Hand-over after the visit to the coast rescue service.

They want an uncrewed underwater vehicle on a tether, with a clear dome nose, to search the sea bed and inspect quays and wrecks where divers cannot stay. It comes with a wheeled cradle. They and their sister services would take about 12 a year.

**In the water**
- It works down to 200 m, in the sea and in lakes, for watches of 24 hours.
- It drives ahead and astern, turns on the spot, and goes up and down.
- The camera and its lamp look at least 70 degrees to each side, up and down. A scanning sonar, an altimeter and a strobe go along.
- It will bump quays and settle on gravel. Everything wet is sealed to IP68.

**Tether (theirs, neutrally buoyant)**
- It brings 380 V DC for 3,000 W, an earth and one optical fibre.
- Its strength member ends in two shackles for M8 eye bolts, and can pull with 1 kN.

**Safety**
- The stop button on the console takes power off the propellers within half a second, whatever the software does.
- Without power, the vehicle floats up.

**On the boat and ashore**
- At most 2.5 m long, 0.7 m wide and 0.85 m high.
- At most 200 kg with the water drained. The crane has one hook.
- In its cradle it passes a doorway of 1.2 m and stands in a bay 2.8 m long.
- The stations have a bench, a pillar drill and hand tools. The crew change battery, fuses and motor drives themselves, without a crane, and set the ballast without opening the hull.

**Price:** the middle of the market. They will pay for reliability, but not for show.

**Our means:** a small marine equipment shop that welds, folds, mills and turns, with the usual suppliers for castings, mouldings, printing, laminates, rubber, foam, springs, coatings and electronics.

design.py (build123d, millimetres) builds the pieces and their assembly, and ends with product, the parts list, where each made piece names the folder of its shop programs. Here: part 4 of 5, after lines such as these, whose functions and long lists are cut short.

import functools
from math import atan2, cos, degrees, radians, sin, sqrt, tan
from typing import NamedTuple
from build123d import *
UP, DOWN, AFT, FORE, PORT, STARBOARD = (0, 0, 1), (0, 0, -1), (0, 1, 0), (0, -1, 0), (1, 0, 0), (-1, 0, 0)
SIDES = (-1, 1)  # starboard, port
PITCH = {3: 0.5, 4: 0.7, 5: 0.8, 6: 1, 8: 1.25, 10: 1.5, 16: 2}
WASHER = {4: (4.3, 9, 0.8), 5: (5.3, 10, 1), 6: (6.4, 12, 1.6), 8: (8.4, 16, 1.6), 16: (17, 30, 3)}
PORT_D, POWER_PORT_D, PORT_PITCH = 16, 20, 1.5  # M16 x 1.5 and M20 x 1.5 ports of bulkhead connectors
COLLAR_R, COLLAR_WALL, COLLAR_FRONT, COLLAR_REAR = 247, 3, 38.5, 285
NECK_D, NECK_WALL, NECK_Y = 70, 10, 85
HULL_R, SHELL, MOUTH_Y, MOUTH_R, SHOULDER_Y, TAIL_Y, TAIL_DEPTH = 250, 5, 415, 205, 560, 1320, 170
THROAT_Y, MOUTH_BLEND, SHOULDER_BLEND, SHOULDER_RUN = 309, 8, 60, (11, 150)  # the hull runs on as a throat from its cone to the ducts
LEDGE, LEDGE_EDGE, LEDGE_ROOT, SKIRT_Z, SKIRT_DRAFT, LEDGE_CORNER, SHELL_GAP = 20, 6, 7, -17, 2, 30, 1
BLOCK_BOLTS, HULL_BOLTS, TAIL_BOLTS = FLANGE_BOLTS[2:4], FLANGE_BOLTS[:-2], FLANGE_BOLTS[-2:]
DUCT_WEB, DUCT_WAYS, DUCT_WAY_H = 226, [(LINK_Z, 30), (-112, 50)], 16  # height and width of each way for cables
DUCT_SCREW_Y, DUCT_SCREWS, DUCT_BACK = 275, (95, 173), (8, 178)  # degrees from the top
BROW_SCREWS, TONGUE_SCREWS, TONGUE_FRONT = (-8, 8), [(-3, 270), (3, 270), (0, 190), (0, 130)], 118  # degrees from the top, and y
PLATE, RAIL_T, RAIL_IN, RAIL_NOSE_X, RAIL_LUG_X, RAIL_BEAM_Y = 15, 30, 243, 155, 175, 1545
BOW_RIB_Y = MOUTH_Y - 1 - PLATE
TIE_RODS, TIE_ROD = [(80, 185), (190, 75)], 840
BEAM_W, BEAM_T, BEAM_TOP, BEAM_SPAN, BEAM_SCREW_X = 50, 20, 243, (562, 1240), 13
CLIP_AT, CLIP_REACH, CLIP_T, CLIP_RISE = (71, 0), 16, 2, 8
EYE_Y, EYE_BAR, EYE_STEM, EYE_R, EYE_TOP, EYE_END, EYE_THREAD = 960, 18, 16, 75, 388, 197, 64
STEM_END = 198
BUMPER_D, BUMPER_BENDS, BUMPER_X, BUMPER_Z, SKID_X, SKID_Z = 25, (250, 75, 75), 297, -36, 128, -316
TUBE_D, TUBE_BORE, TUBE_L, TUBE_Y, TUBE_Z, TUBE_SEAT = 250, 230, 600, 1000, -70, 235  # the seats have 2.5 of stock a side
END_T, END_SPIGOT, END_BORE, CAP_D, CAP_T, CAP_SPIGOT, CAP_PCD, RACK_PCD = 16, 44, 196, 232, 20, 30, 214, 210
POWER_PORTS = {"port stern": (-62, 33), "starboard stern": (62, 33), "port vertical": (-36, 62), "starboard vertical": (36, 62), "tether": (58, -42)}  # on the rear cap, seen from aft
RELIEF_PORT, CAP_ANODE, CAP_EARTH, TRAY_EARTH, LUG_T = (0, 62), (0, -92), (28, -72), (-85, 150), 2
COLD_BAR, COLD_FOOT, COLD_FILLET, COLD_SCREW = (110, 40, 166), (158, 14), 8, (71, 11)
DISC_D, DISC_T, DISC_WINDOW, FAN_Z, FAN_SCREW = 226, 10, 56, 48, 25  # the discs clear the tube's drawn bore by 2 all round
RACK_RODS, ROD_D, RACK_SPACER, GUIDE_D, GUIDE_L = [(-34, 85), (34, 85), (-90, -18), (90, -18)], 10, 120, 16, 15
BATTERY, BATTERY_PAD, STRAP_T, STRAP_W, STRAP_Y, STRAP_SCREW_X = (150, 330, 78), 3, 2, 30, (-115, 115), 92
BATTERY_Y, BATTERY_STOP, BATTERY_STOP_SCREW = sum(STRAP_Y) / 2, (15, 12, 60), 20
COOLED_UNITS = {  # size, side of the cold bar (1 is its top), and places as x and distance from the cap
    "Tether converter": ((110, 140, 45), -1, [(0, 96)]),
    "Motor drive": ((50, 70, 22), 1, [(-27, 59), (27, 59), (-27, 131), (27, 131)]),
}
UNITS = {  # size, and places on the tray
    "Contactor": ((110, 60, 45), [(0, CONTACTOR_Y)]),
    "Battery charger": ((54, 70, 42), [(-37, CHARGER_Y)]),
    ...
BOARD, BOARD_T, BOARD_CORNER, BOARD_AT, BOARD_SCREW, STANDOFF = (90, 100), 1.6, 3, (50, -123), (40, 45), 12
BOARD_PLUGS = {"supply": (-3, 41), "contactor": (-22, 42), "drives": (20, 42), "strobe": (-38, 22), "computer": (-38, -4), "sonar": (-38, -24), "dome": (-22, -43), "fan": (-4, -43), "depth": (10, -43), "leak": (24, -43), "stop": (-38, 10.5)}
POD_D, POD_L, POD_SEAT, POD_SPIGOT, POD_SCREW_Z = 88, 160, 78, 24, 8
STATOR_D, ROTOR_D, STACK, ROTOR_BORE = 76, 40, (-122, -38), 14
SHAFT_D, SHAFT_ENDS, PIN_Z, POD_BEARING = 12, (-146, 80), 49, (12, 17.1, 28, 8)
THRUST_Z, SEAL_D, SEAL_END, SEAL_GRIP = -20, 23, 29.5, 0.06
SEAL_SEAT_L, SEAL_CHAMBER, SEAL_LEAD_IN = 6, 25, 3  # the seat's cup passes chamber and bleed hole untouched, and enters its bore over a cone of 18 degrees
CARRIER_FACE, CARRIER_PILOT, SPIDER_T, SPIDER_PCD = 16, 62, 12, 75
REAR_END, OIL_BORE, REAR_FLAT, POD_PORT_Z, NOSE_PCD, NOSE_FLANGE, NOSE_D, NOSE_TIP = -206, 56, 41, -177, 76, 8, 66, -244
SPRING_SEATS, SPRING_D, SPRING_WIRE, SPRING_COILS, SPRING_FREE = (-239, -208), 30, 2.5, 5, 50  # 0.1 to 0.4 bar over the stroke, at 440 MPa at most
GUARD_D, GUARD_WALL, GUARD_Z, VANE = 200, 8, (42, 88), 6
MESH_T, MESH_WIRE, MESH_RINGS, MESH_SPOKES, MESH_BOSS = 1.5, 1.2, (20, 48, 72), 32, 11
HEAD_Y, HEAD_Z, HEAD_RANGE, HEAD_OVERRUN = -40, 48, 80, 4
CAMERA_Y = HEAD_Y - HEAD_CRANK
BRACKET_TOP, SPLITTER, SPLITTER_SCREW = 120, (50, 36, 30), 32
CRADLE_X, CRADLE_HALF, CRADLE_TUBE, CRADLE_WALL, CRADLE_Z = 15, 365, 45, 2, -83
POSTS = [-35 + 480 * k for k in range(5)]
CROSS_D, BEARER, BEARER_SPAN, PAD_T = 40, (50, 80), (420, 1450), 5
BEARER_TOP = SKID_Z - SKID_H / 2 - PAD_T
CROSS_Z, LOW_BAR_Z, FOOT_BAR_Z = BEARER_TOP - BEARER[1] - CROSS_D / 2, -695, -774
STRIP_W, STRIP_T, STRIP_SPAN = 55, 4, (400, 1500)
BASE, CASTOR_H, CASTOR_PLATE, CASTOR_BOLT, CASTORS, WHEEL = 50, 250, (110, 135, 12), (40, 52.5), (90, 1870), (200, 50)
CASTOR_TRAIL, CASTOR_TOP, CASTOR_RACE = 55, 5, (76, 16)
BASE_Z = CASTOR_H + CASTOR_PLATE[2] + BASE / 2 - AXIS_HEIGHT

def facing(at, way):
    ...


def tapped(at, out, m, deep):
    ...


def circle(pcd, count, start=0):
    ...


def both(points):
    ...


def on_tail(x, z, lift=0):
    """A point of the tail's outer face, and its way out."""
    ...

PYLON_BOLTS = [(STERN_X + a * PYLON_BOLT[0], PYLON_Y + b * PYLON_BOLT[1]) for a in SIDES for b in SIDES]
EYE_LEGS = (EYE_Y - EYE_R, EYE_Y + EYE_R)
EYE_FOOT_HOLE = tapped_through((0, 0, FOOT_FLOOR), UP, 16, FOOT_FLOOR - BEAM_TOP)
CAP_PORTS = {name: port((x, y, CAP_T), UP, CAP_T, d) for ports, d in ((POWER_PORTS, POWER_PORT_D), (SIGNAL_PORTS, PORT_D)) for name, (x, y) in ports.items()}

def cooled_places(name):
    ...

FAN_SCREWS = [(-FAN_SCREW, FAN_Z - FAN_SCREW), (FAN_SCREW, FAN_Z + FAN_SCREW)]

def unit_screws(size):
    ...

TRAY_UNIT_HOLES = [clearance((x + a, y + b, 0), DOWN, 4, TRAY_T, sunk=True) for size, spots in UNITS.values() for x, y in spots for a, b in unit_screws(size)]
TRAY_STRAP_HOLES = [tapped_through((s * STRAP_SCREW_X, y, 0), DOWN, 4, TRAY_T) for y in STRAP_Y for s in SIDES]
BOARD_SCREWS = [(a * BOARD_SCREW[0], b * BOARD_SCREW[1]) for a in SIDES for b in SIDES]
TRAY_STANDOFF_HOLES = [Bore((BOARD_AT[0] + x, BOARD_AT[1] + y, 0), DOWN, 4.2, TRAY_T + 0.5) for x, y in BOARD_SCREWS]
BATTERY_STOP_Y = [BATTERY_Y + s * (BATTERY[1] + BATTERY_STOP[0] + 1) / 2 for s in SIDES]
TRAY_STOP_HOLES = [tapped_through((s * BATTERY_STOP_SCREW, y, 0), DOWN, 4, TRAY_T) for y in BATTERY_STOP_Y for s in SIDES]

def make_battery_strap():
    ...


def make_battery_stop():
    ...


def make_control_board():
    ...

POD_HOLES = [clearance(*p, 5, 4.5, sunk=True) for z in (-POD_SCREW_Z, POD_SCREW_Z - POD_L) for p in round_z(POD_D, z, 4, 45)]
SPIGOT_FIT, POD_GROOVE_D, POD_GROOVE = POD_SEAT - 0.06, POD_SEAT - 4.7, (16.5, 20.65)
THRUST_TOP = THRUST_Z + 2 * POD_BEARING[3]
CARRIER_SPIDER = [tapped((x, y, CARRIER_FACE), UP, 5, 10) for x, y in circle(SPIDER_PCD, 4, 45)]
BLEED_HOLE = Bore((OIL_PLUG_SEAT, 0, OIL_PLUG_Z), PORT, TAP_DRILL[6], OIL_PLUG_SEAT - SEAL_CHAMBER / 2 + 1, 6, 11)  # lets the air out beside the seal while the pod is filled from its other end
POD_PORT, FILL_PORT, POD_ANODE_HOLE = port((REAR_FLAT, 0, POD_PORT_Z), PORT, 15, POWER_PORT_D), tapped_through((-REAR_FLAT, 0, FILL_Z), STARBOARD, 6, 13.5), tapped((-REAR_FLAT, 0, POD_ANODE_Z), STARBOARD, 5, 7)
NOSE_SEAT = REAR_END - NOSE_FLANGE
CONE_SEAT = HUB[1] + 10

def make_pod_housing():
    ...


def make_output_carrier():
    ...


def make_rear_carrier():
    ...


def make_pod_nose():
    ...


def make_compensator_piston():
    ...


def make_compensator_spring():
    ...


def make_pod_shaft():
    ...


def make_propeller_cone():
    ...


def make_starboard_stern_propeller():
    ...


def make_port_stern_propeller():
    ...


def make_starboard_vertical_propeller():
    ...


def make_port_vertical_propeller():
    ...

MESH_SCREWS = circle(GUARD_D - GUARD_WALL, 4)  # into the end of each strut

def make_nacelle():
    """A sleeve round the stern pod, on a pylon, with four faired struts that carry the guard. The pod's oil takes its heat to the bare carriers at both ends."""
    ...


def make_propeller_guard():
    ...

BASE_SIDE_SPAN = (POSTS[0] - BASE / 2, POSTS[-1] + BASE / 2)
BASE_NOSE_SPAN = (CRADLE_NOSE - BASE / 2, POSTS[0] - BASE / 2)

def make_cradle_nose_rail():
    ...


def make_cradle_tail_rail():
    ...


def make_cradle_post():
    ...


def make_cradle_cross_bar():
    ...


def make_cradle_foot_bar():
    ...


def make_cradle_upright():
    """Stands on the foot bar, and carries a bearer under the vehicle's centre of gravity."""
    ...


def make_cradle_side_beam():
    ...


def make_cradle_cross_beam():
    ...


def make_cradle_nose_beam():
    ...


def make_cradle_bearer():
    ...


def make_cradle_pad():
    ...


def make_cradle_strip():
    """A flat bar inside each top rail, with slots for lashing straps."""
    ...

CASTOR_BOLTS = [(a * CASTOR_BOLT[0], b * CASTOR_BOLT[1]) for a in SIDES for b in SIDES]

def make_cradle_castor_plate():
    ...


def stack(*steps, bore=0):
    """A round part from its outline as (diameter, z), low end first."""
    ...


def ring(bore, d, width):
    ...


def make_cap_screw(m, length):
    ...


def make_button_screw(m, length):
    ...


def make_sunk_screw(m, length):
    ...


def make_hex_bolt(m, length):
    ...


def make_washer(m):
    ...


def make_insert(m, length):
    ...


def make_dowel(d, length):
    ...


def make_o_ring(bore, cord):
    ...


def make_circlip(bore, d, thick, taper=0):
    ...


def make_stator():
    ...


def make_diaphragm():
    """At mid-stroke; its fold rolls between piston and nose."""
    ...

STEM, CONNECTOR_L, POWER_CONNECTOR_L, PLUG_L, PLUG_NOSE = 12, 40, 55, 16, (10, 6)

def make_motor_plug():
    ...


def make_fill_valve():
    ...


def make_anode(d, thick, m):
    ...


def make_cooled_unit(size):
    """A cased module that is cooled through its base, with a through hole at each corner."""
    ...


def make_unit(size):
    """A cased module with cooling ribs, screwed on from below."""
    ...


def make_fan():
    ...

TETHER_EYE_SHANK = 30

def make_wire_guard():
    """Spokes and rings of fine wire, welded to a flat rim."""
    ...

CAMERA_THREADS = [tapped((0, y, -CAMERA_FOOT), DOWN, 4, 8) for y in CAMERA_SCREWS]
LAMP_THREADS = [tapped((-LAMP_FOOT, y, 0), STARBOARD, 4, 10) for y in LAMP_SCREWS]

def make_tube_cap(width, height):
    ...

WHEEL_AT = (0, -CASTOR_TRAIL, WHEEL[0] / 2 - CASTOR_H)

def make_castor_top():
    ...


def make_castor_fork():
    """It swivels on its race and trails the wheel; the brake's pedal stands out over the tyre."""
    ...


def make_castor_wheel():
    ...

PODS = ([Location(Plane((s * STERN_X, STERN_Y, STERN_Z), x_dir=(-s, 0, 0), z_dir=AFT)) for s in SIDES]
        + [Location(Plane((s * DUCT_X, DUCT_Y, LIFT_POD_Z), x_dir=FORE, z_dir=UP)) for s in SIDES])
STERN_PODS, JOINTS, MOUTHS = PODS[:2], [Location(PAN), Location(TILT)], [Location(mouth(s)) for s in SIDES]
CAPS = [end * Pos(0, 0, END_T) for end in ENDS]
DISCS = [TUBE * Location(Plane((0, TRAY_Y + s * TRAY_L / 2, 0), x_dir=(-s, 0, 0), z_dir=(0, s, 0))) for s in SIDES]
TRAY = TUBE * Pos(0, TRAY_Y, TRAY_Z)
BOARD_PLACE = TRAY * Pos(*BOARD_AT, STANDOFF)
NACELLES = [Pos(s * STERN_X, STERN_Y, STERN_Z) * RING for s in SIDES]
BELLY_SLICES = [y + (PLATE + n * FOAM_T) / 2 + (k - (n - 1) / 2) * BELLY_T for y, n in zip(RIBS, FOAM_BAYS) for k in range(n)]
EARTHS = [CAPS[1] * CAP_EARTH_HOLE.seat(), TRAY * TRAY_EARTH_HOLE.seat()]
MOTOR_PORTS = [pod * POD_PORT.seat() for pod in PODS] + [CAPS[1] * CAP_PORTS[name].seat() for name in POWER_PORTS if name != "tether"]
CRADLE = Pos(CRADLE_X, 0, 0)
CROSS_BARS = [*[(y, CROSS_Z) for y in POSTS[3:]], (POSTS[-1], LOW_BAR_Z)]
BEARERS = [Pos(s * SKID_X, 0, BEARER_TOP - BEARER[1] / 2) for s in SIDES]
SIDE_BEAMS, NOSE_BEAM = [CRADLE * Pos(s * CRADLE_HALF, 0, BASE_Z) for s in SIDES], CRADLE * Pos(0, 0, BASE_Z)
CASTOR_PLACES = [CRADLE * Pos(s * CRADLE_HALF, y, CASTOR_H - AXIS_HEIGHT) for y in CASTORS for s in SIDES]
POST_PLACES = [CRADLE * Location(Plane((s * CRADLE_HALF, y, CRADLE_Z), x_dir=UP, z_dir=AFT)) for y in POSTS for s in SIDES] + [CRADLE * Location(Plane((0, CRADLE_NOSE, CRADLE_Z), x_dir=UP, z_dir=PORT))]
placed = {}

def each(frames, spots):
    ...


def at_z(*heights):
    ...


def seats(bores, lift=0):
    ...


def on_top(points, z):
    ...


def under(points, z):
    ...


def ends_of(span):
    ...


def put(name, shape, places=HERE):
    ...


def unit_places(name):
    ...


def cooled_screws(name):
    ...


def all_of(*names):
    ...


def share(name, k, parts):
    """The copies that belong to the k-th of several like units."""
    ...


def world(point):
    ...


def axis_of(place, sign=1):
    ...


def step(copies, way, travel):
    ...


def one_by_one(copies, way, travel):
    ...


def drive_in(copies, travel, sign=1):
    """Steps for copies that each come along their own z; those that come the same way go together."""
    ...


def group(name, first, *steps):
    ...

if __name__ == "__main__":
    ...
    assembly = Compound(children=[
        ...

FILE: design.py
        *put("Battery stop", make_battery_stop(), [TRAY * Pos(0, y, -BATTERY_STOP[1]) * Rot(0, 0, 90) for y in BATTERY_STOP_Y]),  # Battery stop
        *put("Battery stop washer", make_washer(4), each([TRAY], seats(TRAY_STOP_HOLES, BATTERY_STOP[1]))),  # Battery stop washer
        *put("Battery stop screw", make_cap_screw(4, 16), each([TRAY], seats(TRAY_STOP_HOLES, BATTERY_STOP[1] + WASHER[4][2]))),  # Battery stop screw
        *put("Battery strap", make_battery_strap(), [TRAY * Pos(0, y, 0) for y in STRAP_Y]),  # Battery strap
        *put("Strap screw, thread lock", make_cap_screw(4, 6), each([TRAY], seats(TRAY_STRAP_HOLES, STRAP_T))),  # Strap screw, thread lock
        *put("Tether converter", make_cooled_unit(COOLED_UNITS["Tether converter"][0]), each(CAPS[1:], cooled_places("Tether converter"))),  # Tether converter
        *put("Converter screw", make_cap_screw(4, 55), cooled_screws("Tether converter")),  # Converter screw
        *put("Motor drive", make_cooled_unit(COOLED_UNITS["Motor drive"][0]), each(CAPS[1:], cooled_places("Motor drive"))),  # Motor drive
        *put("Drive screw", make_cap_screw(4, 30), cooled_screws("Motor drive")),  # Drive screw
        *put("Contactor", make_unit(UNITS["Contactor"][0]), unit_places("Contactor")),  # Contactor
        *put("Battery charger", make_unit(UNITS["Battery charger"][0]), unit_places("Battery charger")),  # Battery charger
        *put("Stop relay", make_unit(UNITS["Stop relay"][0]), unit_places("Stop relay")),  # Stop relay
        *put("Auxiliary converter", make_unit(UNITS["Auxiliary converter"][0]), unit_places("Auxiliary converter")),  # Auxiliary converter
        *put("Computer", make_unit(UNITS["Computer"][0]), unit_places("Computer")),  # Computer
        *put("Unit screw", make_sunk_screw(4, 10), each([TRAY], seats(TRAY_UNIT_HOLES))),  # Unit screw
        *put("Earth lug", ring(4.3, 12, LUG_T), EARTHS),  # Earth lug
        *put("Earth screw", make_cap_screw(4, 6), each(EARTHS, at_z(LUG_T))),  # Earth screw
        *put("Standoff", ring(3, 4.2, STANDOFF), [TRAY * Pos(b.at) for b in TRAY_STANDOFF_HOLES]),  # Standoff
        *put("Control board", make_control_board(), [BOARD_PLACE]),  # Control board
        *put("Board screw", make_cap_screw(3, 8), each([BOARD_PLACE], on_top(BOARD_SCREWS, BOARD_T))),  # Board screw
        *put("Fan", make_fan(), [DISCS[0] * Pos(0, FAN_Z, DISC_T)]),  # Fan
        *put("Fan screw", make_cap_screw(4, 35), each(DISCS[:1], on_top(FAN_SCREWS, DISC_T + 25))),  # Fan screw

        *put("Pod housing", make_pod_housing(), PODS),  # Pod housing
        *put("Output carrier", make_output_carrier(), PODS),  # Output carrier
        *put("Rear carrier", make_rear_carrier(), PODS),  # Rear carrier
        *put("Pod seal", make_o_ring(POD_GROOVE_D, 3), each(PODS, at_z(-sum(POD_GROOVE) / 2, sum(POD_GROOVE) / 2 - POD_L))),  # Pod seal
        *put("Pod screw, thread lock", make_sunk_screw(5, 12), each(PODS, seats(POD_HOLES))),  # Pod screw, thread lock
        *put("Stern stator", make_stator(), STERN_PODS),  # Stern stator
        *put("Vertical stator", make_stator(), PODS[2:]),  # Vertical stator
        *put("Motor plug", make_motor_plug(), MOTOR_PORTS),  # Motor plug
        *put("Rotor", stack((ROTOR_D, STACK[0]), (ROTOR_D, STACK[1]), bore=ROTOR_BORE), PODS),  # Rotor
        *put("Pod shaft", make_pod_shaft(), PODS),  # Pod shaft
        *put("Pod bearing inner ring", ring(*POD_BEARING[:2], POD_BEARING[3]), each(PODS, at_z(THRUST_Z, THRUST_Z + POD_BEARING[3], SHAFT_ENDS[0]))),  # Pod bearing inner ring
        *put("Pod bearing outer ring", ring(POD_BEARING[1] + 0.6, *POD_BEARING[2:]), each(PODS, at_z(THRUST_Z, THRUST_Z + POD_BEARING[3], SHAFT_ENDS[0]))),  # Pod bearing outer ring
        *put("Shaft circlip", make_circlip(11.5, 15.5, 1), each(PODS, at_z(THRUST_TOP))),  # Shaft circlip
        *put("Bore circlip", make_circlip(25, 29.4, 1.2, 0.7), each(PODS, at_z(THRUST_Z - 1.2))),  # Bore circlip
        *put("Shaft seal head", stack((17, THRUST_TOP + 1), (17, THRUST_TOP + 3), (21, THRUST_TOP + 3), (21, SEAL_END - 9), (17, SEAL_END - 9), (17, SEAL_END - SEAL_SEAT_L), bore=SHAFT_D - SEAL_GRIP), PODS),  # Shaft seal head
        *put("Shaft seal seat", ring(SHAFT_D + 1, SEAL_D + SEAL_GRIP, SEAL_SEAT_L), each(PODS, at_z(SEAL_END - SEAL_SEAT_L))),  # Shaft seal seat
        *put("Diaphragm", make_diaphragm(), PODS),  # Diaphragm
        *put("Compensator piston", make_compensator_piston(), PODS),  # Compensator piston
        *put("Compensator spring", make_compensator_spring(), each(PODS, at_z(SPRING_SEATS[0]))),  # Compensator spring
        *put("Pod nose", make_pod_nose(), PODS),  # Pod nose
        *put("Nose washer", make_washer(4), each(PODS, under(circle(NOSE_PCD, 4, 45), NOSE_SEAT))),  # Nose washer
        *put("Nose screw", make_cap_screw(4, 16), each(PODS, under(circle(NOSE_PCD, 4, 45), NOSE_SEAT - WASHER[4][2]))),  # Nose screw
        *put("Oil plug washer", ring(6.2, 10, 1), each(PODS, [BLEED_HOLE.seat()])),  # Oil plug washer
        *put("Oil plug", make_cap_screw(6, 10), each(PODS, [BLEED_HOLE.seat(1)])),  # Oil plug
        *put("Fill valve", make_fill_valve(), each(PODS, [FILL_PORT.seat()])),  # Fill valve
        *put("Pod anode", make_anode(25, 10, 5), each(PODS, [POD_ANODE_HOLE.seat()])),  # Pod anode
        *put("Pod anode screw", make_button_screw(5, 16), each(PODS, [POD_ANODE_HOLE.seat(10)])),  # Pod anode screw
        *put("Drive pin", make_dowel(4, 30), each(PODS, [facing((-15, 0, PIN_Z), PORT)])),  # Drive pin
        *put("Starboard stern propeller", make_starboard_stern_propeller(), PODS[:1]),  # Starboard stern propeller
        *put("Port stern propeller", make_port_stern_propeller(), PODS[1:2]),  # Port stern propeller
        *put("Starboard vertical propeller", make_starboard_vertical_propeller(), PODS[2:3]),  # Starboard vertical propeller
        *put("Port vertical propeller", make_port_vertical_propeller(), PODS[3:]),  # Port vertical propeller
        *put("Propeller cone", make_propeller_cone(), PODS),  # Propeller cone
        *put("Cone screw, thread lock", make_cap_screw(6, 20), each(PODS, at_z(CONE_SEAT))),  # Cone screw, thread lock
        *put("Spider washer", make_washer(5), each(PODS, seats(CARRIER_SPIDER, SPIDER_T))),  # Spider washer
        *put("Spider screw, thread lock", make_cap_screw(5, 20), each(PODS, seats(CARRIER_SPIDER, SPIDER_T + WASHER[5][2]))),  # Spider screw, thread lock
        *put("Propeller guard", make_propeller_guard(), STERN_PODS),  # Propeller guard
        *put("Wire guard", make_wire_guard(), each(STERN_PODS, at_z(GUARD_Z[1]))),  # Wire guard
        *put("Mesh screw, nylon patch", make_cap_screw(4, 55), each(STERN_PODS, on_top(MESH_SCREWS, GUARD_Z[1] + MESH_T))),  # Mesh screw, nylon patch
        *put("Nacelle", make_nacelle(), NACELLES),  # Nacelle
        *put("Strut insert", make_insert(4, 8), each(STERN_PODS, on_top(MESH_SCREWS, GUARD_Z[0]))),  # Strut insert
        *put("Pylon insert", make_insert(8, 12), under(both(PYLON_BOLTS), LEDGE)),  # Pylon insert
        *put("Pylon bolt, nylon patch", make_cap_screw(8, 50), under(both(PYLON_BOLTS), -RAIL_T / 2 - WASHER[8][2])),  # Pylon bolt, nylon patch

        *put("Cradle nose rail", make_cradle_nose_rail(), [CRADLE * Pos(0, 0, CRADLE_Z)]),  # Cradle nose rail
        *put("Cradle tail rail", make_cradle_tail_rail(), [CRADLE * Pos(0, 0, CRADLE_Z)]),  # Cradle tail rail
        *put("Cradle post", make_cradle_post(), POST_PLACES),  # Cradle post
        *put("Cradle cross bar", make_cradle_cross_bar(), [CRADLE * Pos(0, y, z) for y, z in CROSS_BARS]),  # Cradle cross bar
        *put("Cradle side beam", make_cradle_side_beam(), SIDE_BEAMS),  # Cradle side beam
        *put("Cradle cross beam", make_cradle_cross_beam(), [CRADLE * Pos(0, y, BASE_Z) * Rot(0, 0, 90) for y in (POSTS[0], POSTS[-1])]),  # Cradle cross beam
        *put("Cradle nose beam", make_cradle_nose_beam(), [NOSE_BEAM]),  # Cradle nose beam
        *put("Cradle beam cap", make_tube_cap(BASE, BASE), [*each(SIDE_BEAMS, ends_of(BASE_SIDE_SPAN)), NOSE_BEAM * ends_of(BASE_NOSE_SPAN)[0]]),  # Cradle beam cap
        *put("Cradle foot bar", make_cradle_foot_bar(), [CRADLE * Pos(0, POSTS[2], FOOT_BAR_Z)]),  # Cradle foot bar
        *put("Cradle upright", make_cradle_upright(), [Location(Plane((s * SKID_X, POSTS[2], FOOT_BAR_Z), x_dir=UP, z_dir=PORT)) for s in SIDES]),  # Cradle upright
        *put("Cradle bearer", make_cradle_bearer(), BEARERS),  # Cradle bearer

        *put("Cradle bearer cap", make_tube_cap(*BEARER), each(BEARERS, ends_of(BEARER_SPAN))),  # Cradle bearer cap
        *put("Cradle pad", make_cradle_pad(), [Pos(s * SKID_X, sum(BEARER_SPAN) / 2, BEARER_TOP) for s in SIDES]),  # Cradle pad
        *put("Cradle strip", make_cradle_strip(), [CRADLE * Pos(s * (CRADLE_HALF - (CRADLE_TUBE + STRIP_W) / 2), sum(STRIP_SPAN) / 2, CRADLE_Z) for s in SIDES]),  # Cradle strip
        *put("Cradle castor plate", make_cradle_castor_plate(), CASTOR_PLACES),  # Cradle castor plate
        *put("Cradle castor top", make_castor_top(), CASTOR_PLACES),  # Cradle castor top
        *put("Cradle castor fork", make_castor_fork(), CASTOR_PLACES),  # Cradle castor fork
        *put("Cradle castor wheel", make_castor_wheel(), each(CASTOR_PLACES, [facing(WHEEL_AT, PORT)])),  # Cradle castor wheel
        *put("Cradle castor bolt, thread lock", make_hex_bolt(10, 16), each(CASTOR_PLACES, under(CASTOR_BOLTS, -CASTOR_TOP))),  # Cradle castor bolt, thread lock
    ])

    ALUMINIUM, SHEET_ALUMINIUM, STAINLESS, STEEL, ACETAL = "aluminium 6061-T6", "aluminium 5052-H32", "stainless steel 316", "mild steel S235", "acetal (POM)"
    TEAL, DARK_TEAL, ORANGE, GREY, BLACK, ANODISED, POLISHED = "#3f7d94 paint", "#2b4856 paint", "#e5832a paint", "#8d8f8c paint", "#17191b anodised aluminium", "anodised aluminium", "polished stainless steel"

    def made(material, finish, *names, **more):
        return {name: {"folder": name.lower().replace(" ", "_"), "material": material, "finish": finish, **more} for name in names}

    def standard(size, *names, **more):
        return {name: {"bought": size, "material": STAINLESS, "finish": "stainless steel", **more} for name in names}

    def bought(name, what, finish, grams, **more):
        return {name: {"bought": what, "finish": finish, "grams": grams, **more}}

    def thread(male, d, start, end, pitch=None):
        return {"male": male, "d": d, "pitch": pitch or PITCH[d], "from": list(start), "to": list(end)}

    def threads_of(bores):
        return [thread(False, b.tap, b.at, Vector(b.at) - Vector(b.out) * b.tap_depth, b.pitch) for b in bores]

    def unit(name, what, grams):
        return bought(name, what, BLACK, grams, threads=threads_of([tapped((x, y, 0), DOWN, 4, 8) for x, y in unit_screws(UNITS[name][0])]))

    PORT_THREAD, POWER_THREAD = ([thread(True, d, (0, 0, 0), (0, 0, -STEM), PORT_PITCH)] for d in (PORT_D, POWER_PORT_D))
    STEM_THREAD = [thread(True, 16, (0, 0, BEAM_TOP), (0, 0, STEM_END))]
    NITRILE = {"material": "rubber NBR", "finish": "black rubber"}
    CLIP = {"material": "stainless spring steel 301", "flexible": True}
    SERVO = "sealed subsea servo gearmotor 24 V 10 W, planetary gearbox 200:1, absolute encoder, 1 N m, 300 m"
    CAMERA, LAMP = "sealed subsea zoom colour camera 10:1, 12 V 5 W, with a lamp outlet, 300 m", "sealed subsea LED lamp 24 V 20 W, 300 m"
    STROBE, CASTOR = "subsea LED strobe 300 m with its own cell", "swivel castor 200 x 50 with brake, 300 kg"
    pieces = {
        **made("HDPE", "#3f7d94 plastic", "Upper shell"),
        **made("ASA", TEAL, "Upper tail cover", "Lower shell", "Lower tail cover"),
        **made("PA12", TEAL, "Brow", "Nacelle"),
        **made("PA12", DARK_TEAL, "Propeller guard", "Starboard duct", "Port duct"),
        **made("PA12", "black plastic", "Skid plug", "Starboard stern propeller", "Port stern propeller", "Starboard vertical propeller", "Port vertical propeller"),
        **made("acrylic", "clear", "Dome"),
        **made("rubber EPDM", "black rubber", "Collar liner", "Tube liner", "Battery pad", "Cradle pad"),
        **made("foam", "#d9c27a foam", "Foam block", "Bow foam", "Belly foam", "Tail foam"),
        **made(SHEET_ALUMINIUM, ORANGE, "Collar"),
        **made(ALUMINIUM, ORANGE, "Dome band"),
        **made("aluminium 6063-T6", TEAL, "Skid"),
        **made(ALUMINIUM, BLACK, "Dome ring", "Neck", "Bow rib", "Starboard rail", "Port rail", "Stern frame", "Joint housing", "Tether boom"),
        **made(SHEET_ALUMINIUM, BLACK, "Head bracket", "Yoke", "Camera mount", "Cable arm"),
        **made(ALUMINIUM, "aluminium", "Cold bar", "Rack guide"),
        **made(ALUMINIUM, "#55585a anodised aluminium", "Pod housing", "Output carrier", "Propeller cone"),
        **made(ALUMINIUM, "#3f7d94 anodised aluminium", "Rear carrier"),
        **made(ALUMINIUM, ANODISED, "Lifting beam", "Hood bow", "Bow stay", "Arch rib", "Lower rib", "Anchor rib", "Tube stay", "Keel rail", "Pressure tube", "End flange", "End cap", "Front cap", "Rack rod", "Battery stop", "Skid post", "Altimeter post", "Sonar stand", "Starboard bumper block", "Port bumper block"),
        **made(SHEET_ALUMINIUM, ANODISED, "Tray", "Rack disc", "Battery strap"),
        **made(STAINLESS, POLISHED, "Lifting eye", threads=[thread(True, EYE_STEM, (0, y, EYE_END), (0, y, EYE_END + EYE_THREAD)) for y in EYE_LEGS]),
        **made(STAINLESS, POLISHED, "Eye foot", threads=threads_of([EYE_FOOT_HOLE])),
        **made(STAINLESS, POLISHED, "Strobe foot", "Starboard bumper", "Port bumper", "Bumper ferrule"),
        **made(STAINLESS, "stainless steel", "Trim weight", "Joint spindle", "Pod shaft", "Compensator spring"),
        **made(ACETAL, "#3f7d94 plastic", "Pod nose", "Compensator piston"),
        **made(ACETAL, "black plastic", "Rubbing strip"),
        **made("FR4", "green", "Control board"),
        **made(STEEL, GREY, "Cradle nose rail", "Cradle tail rail", "Cradle post", "Cradle cross bar", "Cradle foot bar", "Cradle upright", "Cradle side beam", "Cradle cross beam", "Cradle nose beam", "Cradle bearer", "Cradle strip", "Cradle castor plate"),
        **standard("ISO4762 M3x8", "Board screw"),
        **standard("ISO4762 M4x6", "Strap screw, thread lock", "Earth screw"),
        **standard("ISO4762 M4x10", "Servo screw", "Camera screw", "Compass screw", "Splitter screw", "Cable arm screw"),
        **standard("ISO4762 M4x12", "Spindle screw"),
        **standard("ISO4762 M4x16", "Nose screw", "Battery stop screw"),
        **standard("ISO4762 M4x30", "Drive screw"),
        **standard("ISO4762 M4x35", "Fan screw"),
        **standard("ISO4762 M4x55", "Converter screw", "Mesh screw, nylon patch"),
        **standard("ISO4762 M5x16", "Bracket screw"),
        **standard("ISO4762 M5x20", "Disc screw", "Spider screw, thread lock"),
        **standard("ISO4762 M5x25", "Guide screw, thread lock", "Tube screw"),
        **standard("ISO4762 M5x30", "Neck screw"),
        **standard("ISO4762 M6x10", "Oil plug"),
        **standard("ISO4762 M6x20", "Rod screw", "Cone screw, thread lock"),
        **standard("ISO4762 M6x25", "Anode screw", "Duct screw, thread lock", "Cold bar screw, thread lock"),
        **standard("ISO4762 M6x30", "Cap screw"),
        **standard("ISO4762 M6x40", "Bumper screw"),
        **standard("ISO4762 M6x50", "Plug screw"),
        **standard("ISO4762 M6x100", "Anchor screw"),
        **standard("ISO4762 M8x30", "Bow rib screw", "Stay front screw", "Lap screw, nylon patch"),
        **standard("ISO4762 M8x50", "Arch screw", "Pylon bolt, nylon patch"),
        **standard("ISO4762 M8x60", "Clamp screw"),
        **standard("ISO4762 M8x65", "Boom bolt"),
        **standard("ISO4762 M8x100", "Altimeter screw"),
        **standard("ISO4762 M8x120", "Skid screw"),
        **standard("ISO7380 M4x10", "Tongue screw", "Collar screw, thread lock", finish=ORANGE),
        **standard("ISO7380 M4x16", "Hood screw", "Strip screw, nylon patch"),
        **standard("ISO7380 M5x12", "Clip screw"),
        **standard("ISO7380 M5x16", "Pod anode screw"),
        **standard("ISO7380 M5x20", "Brow screw, thread lock"),
        **standard("ISO7380 M8x20", "Socket bolt"),
        **standard("ISO7380 M8x55", "Block bolt, nylon patch"),
        **standard("ISO7380 M8x60", "Flange bolt"),
        **standard("ISO10642 M4x10", "Unit screw"),
        **standard("ISO10642 M4x12", "Joint screw", "Lamp screw"),
        **standard("ISO10642 M5x12", "Pod screw, thread lock"),
        **standard("ISO10642 M3x10", "Band screw, nylon patch", finish=ORANGE),  # liquid thread lock would craze the dome
        **standard("ISO10642 M8x30", "Stay rear screw", "Weight screw"),
        **standard("ISO10642 M8x40", "Beam screw"),
        **standard("ISO4017 M8x120", "Keel screw"),
        **standard("ISO4017 M10x16", "Cradle castor bolt, thread lock"),
        **standard("ISO4026 M4x4", "Spindle set screw, thread lock"),
        **standard("TAPPING 2.2x6.5", "Grille screw"),
        **standard(f"ROD M8x{TIE_ROD}", "Tie rod"),
        **standard("ISO2338 4x20", "Stop pin"),
        **standard("ISO2338 4x30", "Drive pin"),
        **standard("ISO7040 M6", "Plug nut"),
        **standard("ISO7040 M8", "Flange nut", "Stern nut", "Tie rod nut"),
        **standard("ISO7040 M16", "Beam nut"),
        **standard("ISO7089 M4", "Nose washer", "Battery stop washer"),
        **standard("ISO7089 M5", "Spider washer"),
        **standard("ISO7089 M6", "Duct washer"),
        **standard("ISO7089 M8", "Stern washer", "Lap washer"),
        **standard("ISO7089 M16", "Beam washer"),
        **standard("wide washer 9 x 36 x 3", "Foam washer"),
        **standard("headed compression sleeve 8.4 x 12 x 5, head 18 x 2", "Upper sleeve", "Lower sleeve"),  # the M8 bolts take 12 N m, or 8 kN: 160 MPa on the rail
        **standard("spacer sleeve 8.4 x 16 x 5", "Block spacer"),
        **standard("spacer sleeve 8.4 x 20 x 5", "Stern spacer"),
        **standard("INSERT M4x8", "Tongue insert", "Duct insert", "Strut insert"),
        **standard("INSERT M8x12", "Pylon insert"),
        **standard(f"STANDOFF M3x{STANDOFF}", "Standoff"),
        **standard(f"hexagon spacer M5 x {RACK_SPACER}, male and female", "Rack spacer", threads=[thread(True, 5, (0, 0, 0), (0, 0, -10)), thread(False, 5, (0, 0, RACK_SPACER), (0, 0, RACK_SPACER - 13))]),
        **standard("circlip DIN 471 12", "Shaft circlip", **CLIP),
        **standard("circlip DIN 471 15", "Spindle circlip", **CLIP),
        **standard("circlip DIN 472 28", "Bore circlip", **CLIP),
        **standard("BEARING 6001", "Pod bearing inner ring", "Pod bearing outer ring", material="bearing steel 100Cr6"),
        **standard("BEARING 6802", "Head bearing inner ring", "Head bearing outer ring", material="ceramic", finish="white ceramic"),  # zirconia: they run in sea water
        **standard("ORING 221.62x5.33", "Flange seal", **NITRILE),
        **standard("ORING 183.52x5.33", "Cap seal", **NITRILE),
        **standard("ORING 72x3", "Pod seal", **NITRILE),
        **standard("rolling diaphragm 56 x 48, flange 66, stroke 24", "Diaphragm", **NITRILE),
        **standard("slit push-in grommet 11 x 25 for a 5 mm wall", "Grommet", material="rubber EPDM", finish="black rubber"),
        **standard("slit push-in grommet 10 x 14 for a 2 mm wall", "Lead grommet", material="rubber EPDM", finish="black rubber"),
        **standard("rubber-lined P-clip for a 10 mm cable", "Cable clip"),
        **standard("ring terminal M4 with toothed washer", "Earth lug"),
        **standard("bonded sealing washer M6", "Oil plug washer"),
        **standard("eye bolt M8 x 30", "Tether eye", threads=[thread(True, 8, (0, 0, 0), (0, 0, -TETHER_EYE_SHANK))]),
        **standard("rimmed woven wire screen 162, wire 2, aperture 11", "Grille"),
        **standard("welded wire fan guard 200", "Wire guard"),
        **standard("oil filling check valve M6 with sealed cap", "Fill valve", threads=[thread(True, 6, (0, 0, 0), (0, 0, -8))]),
        **bought("Anode", "zinc disc anode 36 x 14", "zinc", 90, material="zinc"),
        **bought("Pod anode", "zinc disc anode 25 x 10", "zinc", 30, material="zinc"),
        **bought("Stern stator", "frameless brushless motor stator 76 x 84, 48 V 650 W at 1500 rpm, Hall sensors", "copper", 1900),
        **bought("Vertical stator", "frameless brushless motor stator 76 x 84, 48 V 650 W at 2500 rpm, Hall sensors", "copper", 1900),
        **bought("Rotor", "frameless brushless motor magnet rotor 40 x 84", "steel", 700),
        **bought("Shaft seal head", "mechanical face seal head 12 x 21 x 26.5, spring-loaded bellows", "stainless steel", 25),
        **bought("Shaft seal seat", "mechanical face seal seat 13 x 23 x 6, ceramic in a rubber cup", "black rubber", 6),
        **bought("Servo gearmotor", SERVO, BLACK, 260),
        **bought("Servo output shaft", SERVO, "steel", 8),
        **bought("Camera", CAMERA, BLACK, 560, threads=threads_of(CAMERA_THREADS)),
        **bought("Camera lens", CAMERA, "#39474a plastic", 15),
        **bought("Lamp", LAMP, BLACK, 190, threads=threads_of(LAMP_THREADS)),
        **bought("Lamp emitter", LAMP, "#e3d684 plastic", 5),
        **bought("Compass", "potted compass with tilt sensing, 12 V, 300 m", "black plastic", 40),
        **bought("Cable splitter", "moulded subsea cable splitter, one lead to five, 300 m", "black rubber", 90),
        **bought("Altimeter", "sealed echo sounder altimeter 24 V 3 W, RS-485, 300 m", "#3a3836 plastic", 850),
        **bought("Sonar", "scanning sonar head 24 V 4 W, 300 m", "black plastic", 330, threads=STEM_THREAD),
        **bought("Strobe", STROBE, "white", 300, threads=STEM_THREAD),
        **bought("Strobe dome", STROBE, "clear", 55),
        **bought("Connector", "sealed bulkhead connector M16 x 1.5 with keyed plug, 600 V 20 A, 300 m", "black rubber and stainless steel", 70, threads=PORT_THREAD),
        **bought("Motor connector", "sealed bulkhead connector M20 x 1.5 with keyed plug, three 600 V 40 A and five signal contacts, 300 m", "black rubber and stainless steel", 130, threads=POWER_THREAD),
        **bought("Motor plug", "keyed motor lead plug, three 40 A and five signal contacts", "black plastic", 6),
        **bought("Tether connector", "sealed electro-optical bulkhead connector M20 x 1.5 with keyed plug, 600 V 20 A, earth and one fibre, 300 m", "black rubber and stainless steel", 130, threads=POWER_THREAD),
        **bought("Depth sensor", "sealed depth sensor M16 x 1.5, 30 bar", "stainless steel", 55, threads=PORT_THREAD),
        **bought("Vacuum port", "vacuum vent valve M16 x 1.5 with sealed cap", "stainless steel", 45, threads=PORT_THREAD),
        **bought("Relief valve", "pressure relief valve M20 x 1.5, bore 12, opens at 0.7 bar, sealed to 300 m", "stainless steel", 80, threads=POWER_THREAD),
        **bought("Tether socket", "sealed tether socket, 600 V 10 A and one fibre, 300 m", "black plastic", 180),
        **bought("Leak probe", "self-adhesive leak probe", "white plastic", 2),
        **bought("Battery", "lithium-ion battery 48 V 20 Ah, 120 A peak, with protection board, remote on-off input and thermistor", "#2c4f8f plastic", 6800),
        **bought("Fan", "fan 60 x 25, 24 V 2 W", "black plastic", 60),
        **bought("Tether converter", "isolated converter 380 V to 48 V, 3000 W, adjustable, base-cooled, with input fuse and blocking diode, current limit and thermal cut-out", BLACK, 1500),
        **bought("Motor drive", "brushless motor drive 48 V 30 A, base-cooled, RS-485", BLACK, 140),
        **unit("Contactor", "contactor 48 V 150 A with 24 V coil, 125 A main fuse, a 40 A fuse for each drive and bus bars", 520),
        **unit("Battery charger", "DC backup module 48 V: 10 A lithium-ion charger with thermistor input, and 120 A ideal diode from the battery", 260),
        **unit("Stop relay", "undervoltage safety relay 380 V DC, fused input, two force-guided contacts in series, opens under 300 V in 50 ms", 90),
        **unit("Auxiliary converter", "converter 48 V to 24 V 4 A and 12 V 4 A, with input fuse", 110),
        **unit("Computer", "vehicle computer with fibre multiplexer, 12 V 15 W", 280),
        **standard("ribbed end plug for tube 80 x 50 x 2", "Cradle bearer cap", material="LDPE", finish="black plastic"),
        **standard("ribbed end plug for square tube 50 x 2", "Cradle beam cap", material="LDPE", finish="black plastic"),
        **bought("Cradle castor top", CASTOR, "zinc steel", 700),
        **bought("Cradle castor fork", CASTOR, "zinc steel", 1000),
        **bought("Cradle castor wheel", CASTOR, "black plastic", 1900),
    }
    PROPELLERS = ["starboard stern propeller", "port stern propeller", "starboard vertical propeller", "port vertical propeller"]
    STATORS, DUCTS = all_of("Stern stator", "Vertical stator"), all_of("Starboard duct", "Port duct")

    def of_pod(k, *names):
        return [copy for name in names for copy in share(name, k, len(PODS))]

    def of_joint(k, *names):
        return [copy for name in names for copy in share(name, k, len(JOINTS))]

    def paired(first, second, how):
        return [[a, b, how] for a, b in zip(all_of(first) if isinstance(first, str) else first, all_of(second) if isinstance(second, str) else second)]

    TURNS_IN_POD = ("Pod shaft", "Rotor", "Pod bearing inner ring", "Shaft circlip", "Shaft seal head", "Drive pin", "Propeller cone", "Cone screw, thread lock")
    TURNS_IN_JOINT = ("Joint spindle", "Head bearing inner ring", "Spindle circlip", "Servo output shaft", "Spindle set screw, thread lock", "Spindle screw", "Stop pin")
    bodies = {
        "hull": [],  # with the cradle, which the vehicle lifts out of, and the compensators' pistons, which follow the oil
        **{name: [f"{name.capitalize()}-1", *of_pod(k, *TURNS_IN_POD)] for k, name in enumerate(PROPELLERS)},
        "yoke": ["Yoke-1", *of_joint(0, *TURNS_IN_JOINT), *of_joint(1, "Joint housing", "Head bearing outer ring", "Servo gearmotor", "Servo screw", "Joint screw")],
        "camera": [*all_of("Camera mount", "Camera", "Camera lens", "Camera screw", "Lamp", "Lamp emitter", "Lamp screw"), *of_joint(1, *TURNS_IN_JOINT)],
        **{f"castor {k + 1}": [wheel] for k, wheel in enumerate(all_of("Cradle castor wheel"))},
        **{f"castor fork {k + 1}": [fork] for k, fork in enumerate(all_of("Cradle castor fork"))},
    }
    joins = [
        *paired(STATORS, "Pod housing", "glue"),  # retaining compound, against a shoulder
        *paired("Rotor", "Pod shaft", "glue"),  # retaining compound on 3700 mm2 carries 40 times the peak torque
        *paired("Drive pin", "Pod shaft", "press"),
        *paired("Shaft seal head", "Pod shaft", "press"),  # bellows and cup grip by their rubber, and the spring holds them against circlip and shoulder
        *paired("Shaft seal seat", "Output carrier", "press"),
        *paired("Motor plug", "Motor connector", "press"),  # by its sprung contacts
        *[[of_pod(k, "Pod bearing inner ring")[2], f"Pod shaft-{k + 1}", "press"] for k in range(len(PODS))],
        *[[of_joint(k, "Head bearing inner ring")[0], f"Joint spindle-{k + 1}", "press"] for k in range(len(JOINTS))],
        *[[of_joint(k, "Head bearing outer ring")[1], f"Joint housing-{k + 1}", "press"] for k in range(len(JOINTS))],
        *paired("Stop pin", ["Yoke-1", "Camera mount-1"], "press"),
        *paired("Standoff", ["Tray-1"] * 4, "press"),  # self-clinching: the sheet flows into a groove under the head
        *paired("Duct insert", [copy for copy in DUCTS for _ in DUCT_SCREWS], "press"),
        *[[insert, nacelle, "press"] for k, nacelle in enumerate(all_of("Nacelle")) for name in ("Strut insert", "Pylon insert") for insert in share(name, k, 2)],
        *paired("Tongue insert", ["Brow-1"] * len(TONGUE_SCREWS), "press"),
        *paired("Tube liner", all_of("Arch rib")[1:] + all_of("Lower rib"), "glue"),
        *paired("Tube liner", ["Pressure tube-1"] * 4, "clamp"),
        *paired("Eye foot", ["Lifting eye-1"] * 2, "glue"),  # screwed on, with retaining compound that beds the shank in its socket
        *paired("Leak probe", ["Rack disc-1", "End flange-2"], "glue"),
        *paired("Collar liner", ["Collar-1"] * 2, "glue"),
        *paired("Belly foam", ["Lower shell-1"] * len(BELLY_SLICES), "glue"),  # polyurethane adhesive
        *paired("Bumper ferrule", all_of("Starboard bumper", "Port bumper"), "weld"),  # TIG
        # the cradle is MIG welded
        ["Cradle nose rail-1", "Cradle tail rail-1", "weld"],
        *paired("Cradle post", ["Cradle tail rail-1"] * 10 + ["Cradle nose rail-1"], "weld"),
        *paired("Cradle post", all_of("Cradle side beam") * 5 + ["Cradle nose beam-1"], "weld"),
        *[[bar, post, "weld"] for bar, (y, _) in zip(all_of("Cradle cross bar"), CROSS_BARS) for post in all_of("Cradle post")[2 * POSTS.index(y):][:2]],
        *[[a, b, "weld"] for a in all_of("Cradle cross beam") for b in all_of("Cradle side beam")],
        ["Cradle nose beam-1", "Cradle cross beam-1", "weld"],
        *paired(["Cradle foot bar-1"] * 4, all_of("Cradle post")[4:6] + all_of("Cradle upright"), "weld"),
        *paired("Cradle bearer", "Cradle upright", "weld"),
        *paired("Cradle bearer", ["Cradle cross bar-1"] * 2, "weld"),
        *paired("Cradle strip", ["Cradle tail rail-1"] * 2, "weld"),
        *paired("Cradle castor plate", all_of("Cradle side beam") * 2, "weld"),
        *paired("Cradle pad", "Cradle bearer", "glue"),
        *paired("Cradle bearer cap", sorted(all_of("Cradle bearer") * 2), "press"),  # by their ribs
        *paired("Cradle beam cap", [*sorted(all_of("Cradle side beam") * 2), "Cradle nose beam-1"], "press"),
        *paired("Skid", "Cradle pad", "rests"),
    ]
    joints = [
        *[{"name": name, "type": "hinge", "on": "hull", "moves": name, "at": world(tuple(pod.position)), "axis": axis_of(pod)} for name, pod in zip(PROPELLERS, PODS)],
        {"name": "camera pan", "type": "hinge", "on": "hull", "moves": "yoke", "at": world((0, HEAD_Y, HEAD_Z)), "axis": UP, "range": [-HEAD_RANGE, HEAD_RANGE]},
        {"name": "camera tilt", "type": "hinge", "on": "yoke", "moves": "camera", "at": world((0, CAMERA_Y, HEAD_Z)), "axis": PORT, "range": [-HEAD_RANGE, HEAD_RANGE]},
        *[{"name": f"castor swivel {k + 1}", "type": "hinge", "on": "hull", "moves": f"castor fork {k + 1}", "at": list(place.position), "axis": UP} for k, place in enumerate(placed["Cradle castor fork"])],
        *[{"name": f"castor {k + 1}", "type": "hinge", "on": f"castor fork {k + 1}", "moves": f"castor {k + 1}", "at": list(place.position), "axis": PORT} for k, place in enumerate(placed["Cradle castor wheel"])],
    ]
    drives = [
        *[{"joint": name, "by": [STATORS[k], *of_pod(k, "Rotor")], "rated": rated, "peak": 2 * rated, "speed": 6 * rpm} for k, (name, rated, rpm) in enumerate(zip(PROPELLERS, (4, 4, 2, 2), (1500, 1500, 2500, 2500)))],
        *[{"joint": name, "by": of_joint(k, "Servo gearmotor", "Servo output shaft"), "rated": 1, "peak": 2, "speed": 30} for k, name in enumerate(("camera pan", "camera tilt"))],
    ]

    def pod_steps(k):
        out, back = axis_of(PODS[k]), axis_of(PODS[k], -1)
        bearings = [list(pair) for pair in zip(of_pod(k, "Pod bearing inner ring"), of_pod(k, "Pod bearing outer ring"))]
        return group(
            f"pod {k + 1}", f"Pod housing-{k + 1}", step(STATORS[k], out, 140),
            group(f"rotor {k + 1}", f"Pod shaft-{k + 1}", step(bearings[0], out, 110), step(bearings[1], out, 110), step(of_pod(k, "Shaft circlip"), out, 100),
                  step(of_pod(k, "Shaft seal head"), out, 100),
                  group(f"seat {k + 1}", f"Output carrier-{k + 1}", step(of_pod(k, "Shaft seal seat"), back, 60)),  # pressed home with a padded dolly, and seen to lie square
                  step(f"@seat {k + 1}", out, 110), step(of_pod(k, "Bore circlip"), back, 140),
                  step(of_pod(k, "Rotor"), back, 120), step(bearings[2], back, 20), step(of_pod(k, "Pod seal")[:1], back, 140), drive_in(of_pod(k, "Drive pin"), 40)),
            step(f"@rotor {k + 1}", out, 160),
            group(f"carrier {k + 1}", f"Rear carrier-{k + 1}", step(of_pod(k, "Pod seal")[1:], out, 20), drive_in([f"Motor connector-{k + 1}"], 20), drive_in(of_pod(k, "Fill valve"), 15),
                  drive_in(of_pod(k, "Pod anode"), 10), drive_in(of_pod(k, "Pod anode screw"), 25)),
            step(f"@carrier {k + 1}", back, 40), drive_in(of_pod(k, "Pod screw, thread lock"), 20),
            [{"put": [f"Motor plug-{k + 1}"], "path": [axis_of(PODS[k] * POD_PORT.seat(), -20), axis_of(PODS[k], -45)]}],  # led through the wire way, and mated in the open chamber
            *[step(of_pod(k, name), back, 40) for name in ("Diaphragm", "Compensator piston", "Compensator spring", "Pod nose")], drive_in(of_pod(k, "Nose washer"), 40), drive_in(of_pod(k, "Nose screw"), 45),
            drive_in(of_pod(k, "Oil plug washer"), 15), drive_in(of_pod(k, "Oil plug"), 20))  # ISO VG 10 oil goes in at the valve; the plug shuts once it runs clear, and 25 ml more charge the piston

    def propeller_steps(k, travel):
        out = axis_of(PODS[k])
        return [*drive_in(of_pod(k, "Spider washer"), travel), *drive_in(of_pod(k, "Spider screw, thread lock"), travel), *one_by_one([f"{PROPELLERS[k].capitalize()}-1", *of_pod(k, "Propeller cone", "Cone screw, thread lock")], out, travel)]

    def joint_steps(k, plate, *more):
        out, back = axis_of(JOINTS[k]), axis_of(JOINTS[k], -1)
        bearings = [list(pair) for pair in zip(of_joint(k, "Head bearing inner ring"), of_joint(k, "Head bearing outer ring"))]
        return group(f"joint {k + 1}", f"Joint housing-{k + 1}", step(bearings[1], back, 20), step(plate, out, 15), drive_in(of_joint(k, "Joint screw"), 20),
                     group(f"spindle {k + 1}", f"Joint spindle-{k + 1}", step(bearings[0], back, 45)),  # pressed on by its inner ring, with the spindle's flange on the anvil
                     step(f"@spindle {k + 1}", out, 50), step(of_joint(k, "Spindle circlip"), back, 15), step(of_joint(k, "Servo gearmotor", "Servo output shaft"), back, 35),
                     drive_in(of_joint(k, "Servo screw"), 70), drive_in(of_joint(k, "Spindle set screw, thread lock"), 45), *more)

    def cap_steps(k, cap, fittings, *more):
        return [*group(f"cap {k + 1}", cap, drive_in(share("Cap seal", k, 2), 40, -1), *[drive_in([fitting], 20) for fitting in fittings], drive_in([f"Anode-{k + 4}"], 20), drive_in([f"Anode screw-{k + 4}"], 30), *more),
                *step(f"@cap {k + 1}", (0, SIDES[k], 0), COLD_BAR[2] + 20), *drive_in(share("Cap screw", k, 2), 40)]

    def flange_steps(which):
        return [s for name, travel in (("Upper sleeve", 20), ("Flange bolt", 65), ("Lower sleeve", 25), ("Flange nut", 25)) for s in drive_in(all_of(name)[which], travel)]

    ON_HULL, ON_TAIL = slice(-2 * len(TAIL_BOLTS)), slice(-2 * len(TAIL_BOLTS), None)
    order = [
        {"put": ["Lifting beam-1"]}, *step(all_of("Arch rib"), DOWN, 30), *drive_in("Beam screw", 50), *step(all_of("Bow stay"), FORE, 20), *drive_in("Stay rear screw", 40),
        *step(all_of("Tube liner")[:2], DOWN, 150),
        *[s for k, way in enumerate((STARBOARD, PORT)) for s in one_by_one(share("Foam block", k, 2) + share("Tail foam", k, 2), way, 260)],
        *step(all_of("Tie rod"), AFT, TIE_ROD), *drive_in("Foam washer", 30), *drive_in("Tie rod nut", 30), *step("Starboard rail-1", STARBOARD, 300), *step("Port rail-1", PORT, 300), *drive_in("Arch screw", 220),
        *one_by_one(all_of("Bow foam"), FORE, 170), *step("Bow rib-1", FORE, 30), *drive_in("Bow rib screw", 40), *drive_in("Stay front screw", 40),
        *drive_in(all_of("Cable clip")[:2], 20), *drive_in(all_of("Clip screw")[:2], 20), *drive_in("Compass", 20), *drive_in("Compass screw", 20), *drive_in(["Anode-1"], 20), *drive_in(["Anode screw-1"], 30),
        *group("upper shell", "Upper shell-1", [{"put": ["Hood bow-1"], "path": [[0, 200, 0], [0, 0, -280]]}], drive_in("Hood screw", 20)), *step("@upper shell", UP, 280),
        *group("eye", "Lifting eye-1", step(all_of("Eye foot"), DOWN, 100)), *step("@eye", UP, 70), *step(all_of("Sonar stand", "Strobe foot"), UP, 20),
        *step("Sonar-1", UP, 100), *step(all_of("Strobe", "Strobe dome"), UP, 80), *drive_in("Beam washer", 40), *drive_in("Beam nut", 40),

        *group("bow", "Neck-1", *[[*group(f"duct {k + 1}", DUCTS[k], drive_in(share("Duct insert", k, 2), 15)), *step(f"@duct {k + 1}", way, 60)] for k, way in enumerate((STARBOARD, PORT))],
               drive_in("Duct washer", 10), drive_in("Duct screw, thread lock", 35)),
        *step("@bow", FORE, 120), *[{"put": [screw], "path": [[0, 40, 0], [0, 0, -320]]} for screw in all_of("Neck screw")],
        *[s for k in (2, 3) for s in (*pod_steps(k), *step(f"@pod {k + 1}", DOWN, 300), *propeller_steps(k, 300))],
        *group("brow", "Brow-1", drive_in("Tongue insert", 15), drive_in("Grille", 10), drive_in("Grille screw", 15)), *step("@brow", UP, 160), *drive_in("Brow screw, thread lock", 20),
        *group("collar", "Collar-1", [{"put": [liner], "path": [[-s * 20, 0, 0], [0, -250, 0]]} for s, liner in zip(SIDES, all_of("Collar liner"))]),
        *step("@collar", FORE, 300), *step("Dome ring-1", FORE, 30), *drive_in("Collar screw, thread lock", 20), *drive_in("Tongue screw", 20),

        *joint_steps(0, "Head bracket-1", drive_in("Cable splitter", 20), drive_in("Splitter screw", 40)), *step("@joint 1", FORE, 130), *drive_in("Bracket screw", 25),
        *group("cable arm", "Cable arm-1", drive_in("Lead grommet", 10)), *step(["@cable arm"], FORE, 150), *drive_in("Cable arm screw", 20),
        *joint_steps(1, "Yoke-1"), *step("@joint 2", UP, 30), *drive_in(of_joint(0, "Spindle screw"), 20), *step("Stop pin-1", UP, 30),
        *group("mount", "Camera mount-1", step("Stop pin-2", STARBOARD, 20), step(all_of("Lamp", "Lamp emitter"), PORT, 10), drive_in("Lamp screw", 15)),
        *step("@mount", PORT, 30), *drive_in(of_joint(1, "Spindle screw"), 20), *step(all_of("Camera", "Camera lens"), FORE, 110), *drive_in("Camera screw", 20),
        *step("Dome-1", FORE, 200), *step("Dome band-1", STARBOARD, 260), *step("Dome band-2", PORT, 260), *drive_in("Band screw, nylon patch", 25),

        *group("tube", "Pressure tube-1", group("front flange", "End flange-1", drive_in(share("Flange seal", 0, 2), 50, -1)), step("@front flange", FORE, 60), drive_in(share("Tube screw", 0, 2), 30),
               cap_steps(0, "Front cap-1", ["Relief valve-1"])),
        *step("@tube", DOWN, 200),
        *[s for k in (1, 2) for s in group(f"clamp {k}", f"Lower rib-{k}", step(f"Tube liner-{k + 2}", UP, 140))],
        *one_by_one(["Anchor rib-1", "@clamp 1", "@clamp 2"], DOWN, 150), *step(all_of("Tube stay"), DOWN, 150), *drive_in("Anchor screw", 105), *drive_in("Clamp screw", 140),

        *group("lower shell", "Lower shell-1", one_by_one(all_of("Belly foam"), UP, 260)), *step("@lower shell", DOWN, 260), *drive_in("Rubbing strip", 10), *drive_in("Strip screw, nylon patch", 20),
        *drive_in("Block spacer", 10), *step(all_of("Starboard bumper block", "Port bumper block"), DOWN, 30),
        *flange_steps(ON_HULL), *drive_in("Block bolt, nylon patch", 65),
        *step(all_of("Skid post", "Altimeter post"), DOWN, 60), *step(all_of("Skid"), DOWN, 20), *drive_in("Skid screw", 175), *drive_in("Skid plug", 60), *step("Altimeter-1", DOWN, 20), *drive_in("Altimeter screw", 130),
        *[s for k, bumper in enumerate(all_of("Starboard bumper", "Port bumper"), 1) for s in (*group(f"bumper {k}", bumper, step(f"Bumper ferrule-{k}", AFT, 70)), *step(f"@bumper {k}", FORE, 1100))],
        *drive_in("Bumper screw", 50), *drive_in("Plug screw", 60), *drive_in("Plug nut", 20),
        *group("keel", "Keel rail-1", step(all_of("Trim weight"), UP, 20), drive_in("Weight screw", 35), drive_in(all_of("Anode")[1:3], 20), drive_in(all_of("Anode screw")[1:3], 30)),
        *step("@keel", DOWN, 60), *drive_in("Keel screw", 130),

        # Rack and tail go on last, with the vehicle on its skids, as after a change of battery, fuse or drive
        *group("rack", "End flange-2", drive_in(share("Flange seal", 1, 2), 50, -1), drive_in(["Leak probe-2"], 20), drive_in("Rack spacer", 20), step("Rack disc-2", FORE, 20), drive_in("Disc screw", 30),
               group("tray", "Tray-1", step(all_of("Standoff"), DOWN, 20), step(all_of(*UNITS), UP, 20), drive_in("Unit screw", 20), step("Control board-1", UP, 20), drive_in("Board screw", 20),
                     drive_in(["Earth lug-2"], 10), drive_in(["Earth screw-2"], 15),
                     step(all_of("Battery pad", "Battery stop"), DOWN, 20), drive_in("Battery stop washer", 10), drive_in("Battery stop screw", 25),
                     step("Battery-1", DOWN, 20), step(all_of("Battery strap"), DOWN, 100), drive_in("Strap screw, thread lock", 15)),
               step("@tray", FORE, 20), step(all_of("Rack rod"), FORE, 20), step("Rack disc-1", FORE, 20), drive_in("Rod screw", 70), step("Fan-1", FORE, 20), drive_in("Fan screw", 45),
               drive_in("Rack guide", 10), drive_in("Guide screw, thread lock", 35), drive_in(["Leak probe-1"], 10),
               cap_steps(1, "End cap-1", [*all_of("Depth sensor"), "Vacuum port-1", *all_of("Connector")[:3], *all_of("Motor connector")[len(PODS):], "Tether connector-1"],
                         drive_in(["Earth lug-1"], 35), drive_in(["Earth screw-1"], 35),
                         group("cold bar", "Cold bar-1", *[drive_in(name, 20) for name in COOLED_UNITS], drive_in("Converter screw", 60), drive_in("Drive screw", 35)),
                         step("@cold bar", FORE, 40), drive_in("Cold bar screw, thread lock", 45), drive_in(all_of("Motor plug")[len(PODS):], 40, -1))),
        *step("@rack", AFT, TUBE_L + 100), *drive_in(share("Tube screw", 1, 2), 120),
        *group("tail", "Stern frame-1", group("tail cover", "Upper tail cover-1", drive_in("Grommet", 15)), step("@tail cover", UP, 30), drive_in("Stern spacer", 10),
               step("Tether boom-1", UP, 20), drive_in("Boom bolt", 75), step("Tether socket-1", UP, 20), drive_in("Socket bolt", 60), drive_in("Tether eye", 40),
               drive_in(all_of("Cable clip")[2:], 20), drive_in(all_of("Clip screw")[2:], 20), drive_in("Stern washer", 25), drive_in("Stern nut", 25),
               *[[*group(f"thruster {k + 1}", f"Nacelle-{k + 1}", drive_in(share("Strut insert", k, 2), 15), drive_in(share("Pylon insert", k, 2), 20),
                         pod_steps(k), step(f"@pod {k + 1}", FORE, 250), propeller_steps(k, 100),
                         one_by_one([f"Propeller guard-{k + 1}", f"Wire guard-{k + 1}"], AFT, 70), drive_in(share("Mesh screw, nylon patch", k, 2), 65)),
                  *step(f"@thruster {k + 1}", UP, 200)] for k in (0, 1)], drive_in("Pylon bolt, nylon patch", 70)),
        *step("@tail", UP, 260), *drive_in("Lap washer", 10), *drive_in("Lap screw, nylon patch", 40), *step("Lower tail cover-1", DOWN, 40), *flange_steps(ON_TAIL),

        *group("cradle", "Cradle side beam-1", step(all_of("Cradle cross beam"), PORT, 20), step("Cradle side beam-2", PORT, 20), step("Cradle nose beam-1", FORE, 20),
               step(all_of("Cradle castor plate"), DOWN, 20), step(all_of("Cradle post"), UP, 20), step(all_of("Cradle cross bar", "Cradle foot bar"), UP, 720),
               step(all_of("Cradle upright"), UP, 20), step(all_of("Cradle bearer"), UP, 20), drive_in("Cradle beam cap", 20),
               step("Cradle tail rail-1", UP, 40), step("Cradle nose rail-1", UP, 40), step(all_of("Cradle strip"), UP, 40), step(all_of("Cradle pad"), UP, 20), drive_in("Cradle bearer cap", 20),
               *[step([f"Cradle castor {part}-{k + 1}" for part in ("top", "fork", "wheel")], DOWN, 20) for k in range(len(CASTOR_PLACES))],
               [{"put": [bolt], "path": [[0, 0, -20], [2 * x, 0, 0]]} for bolt, (x, _) in zip(all_of("Cradle castor bolt, thread lock"), CASTOR_BOLTS * len(CASTOR_PLACES))]),
        *step("@cradle", DOWN, 400),
    ]

    def cable(d, *points, frame=Location(), finish="black rubber"):
        """Points are (x, y, z, direction), on the hull unless a body's name follows."""
        return {"d": d, "finish": finish, "through": [
            [p[4] if len(p) > 4 else "hull", world(tuple((frame * Pos(p[:3])).position)), list((Rot(*frame.orientation) * Pos(Vector(p[3]).normalized())).position)] for p in points]}

    def wire(d, colour, *points):
        return cable(d, *points, frame=TRAY, finish=f"{colour} plastic")

    def plug(name, way=DOWN, pin=0):
        return (BOARD_AT[0] + BOARD_PLUGS[name][0] + 1.25 * pin, BOARD_AT[1] + BOARD_PLUGS[name][1], STANDOFF + BOARD_T + 9, way)

    def outside(name, way=AFT):
        """The wet end of a connector on the rear cap."""
        return (*(CAPS[1] * CAP_PORTS[name].seat(POWER_CONNECTOR_L if name in POWER_PORTS else CONNECTOR_L)).position, way)

    def inside(name, aside=0, up=0, depths=(0, CAP_T - STEM)):
        """Its dry end, and the mouth of its port, as seen from the tray."""
        x, y, z = (TRAY.inverse() * CAPS[1] * CAP_PORTS[name].seat(-STEM)).position
        return [(x + aside, y - depth, z + up, FORE) for depth in depths]

    def through(grommet):
        return [(*at, tuple(-Vector(out))) for at, out in (on_tail(*grommet, lift) for lift in (2, -SHELL - 3))]

    # Supply rails
    #   380 V DC, 7.8 A at most: tether socket -> tether connector -> fused tether converter. The console's stop button and insulation monitor cut it. The tether's earth ends on cap and tray.
    #     The stop relay's input hangs on it, ahead of the converter's blocking diode.
    #   48 V, 54 A at rated torque and 108 A at peak: tether converter (3000 W) -> bus bars -> 125 A fuse -> 150 A contactor, all on 16 mm2
    #     -> a 40 A fuse and a 30 A drive for each motor -> 40 A motor connectors on cap and pod -> stators and their Hall sensors, all on 4 mm2.
    #     A stern motor takes 15 A at its rated torque and 30 A at its peak, a vertical one 12 and 24 A.
    #   Battery: it meets the bus bars only through the battery charger, which gives it 10 A (0.5 C) at most, up to 53.3 V, and nothing outside 0 to 45 C on its thermistor.
    #     The converter is set to 55 V, so it bears the load alone, and to 51 A, which keeps the tether within 3000 W; past this limit the bus sags, and the charger's ideal diode lets the battery give the rest.
    #   24 V, 4 A: auxiliary converter -> control board -> stop relay and contactor coil, fan, sonar, dome link -> splitter (pan and tilt servos with their encoders, lamp, altimeter).
    #   12 V, 4 A: auxiliary converter -> computer -> dome link -> splitter (camera, compass).
    # Commands, video and sonar: tether socket -> the fibre contact of the tether connector -> fibre patch lead -> the computer's multiplexer.
    # Stop circuit: the contactor's coil has three switches in series: the stop relay, a transistor that the multiplexer's link contact holds on, and one that the controller holds on.
    #   The stop button or an unplugged tether takes the 380 V away, so the relay drops the contactor in 0.1 s whatever program and battery do; the tether's plug is the isolator for work on a propeller.
    #   The battery then keeps only computer and sensors alive, and the vehicle floats up. The controller reads the relay, and waits for the pilot before it closes again.
    # Drives, servos, altimeter and the battery's on-off input hang on the controller's RS-485 bus; it reads the depth sensor and the two leak probes, which lie in parallel, and arms the strobe. No axis has a brake.
    # The tether's supply wakes the battery. A lead that is not a red and black pair holds all its cores in one sheath.
    POD_PLUG, PLUG_END, CLIP_X, CLIP_Y = REAR_FLAT + POWER_CONNECTOR_L, REAR_FLAT - STEM - PLUG_L, CLIP_AT[0] - CLIP_REACH, BOW_RIB_Y - CLIP_RISE

    SPLIT_Y, SPLIT_REAR, LOW_WAY, KEEL_GAP_Y = NECK_Y + SPLITTER[2] / 2, NECK_Y + SPLITTER[2], DUCT_WAYS[1][0], (COLLAR_REAR + THROAT_Y) / 2
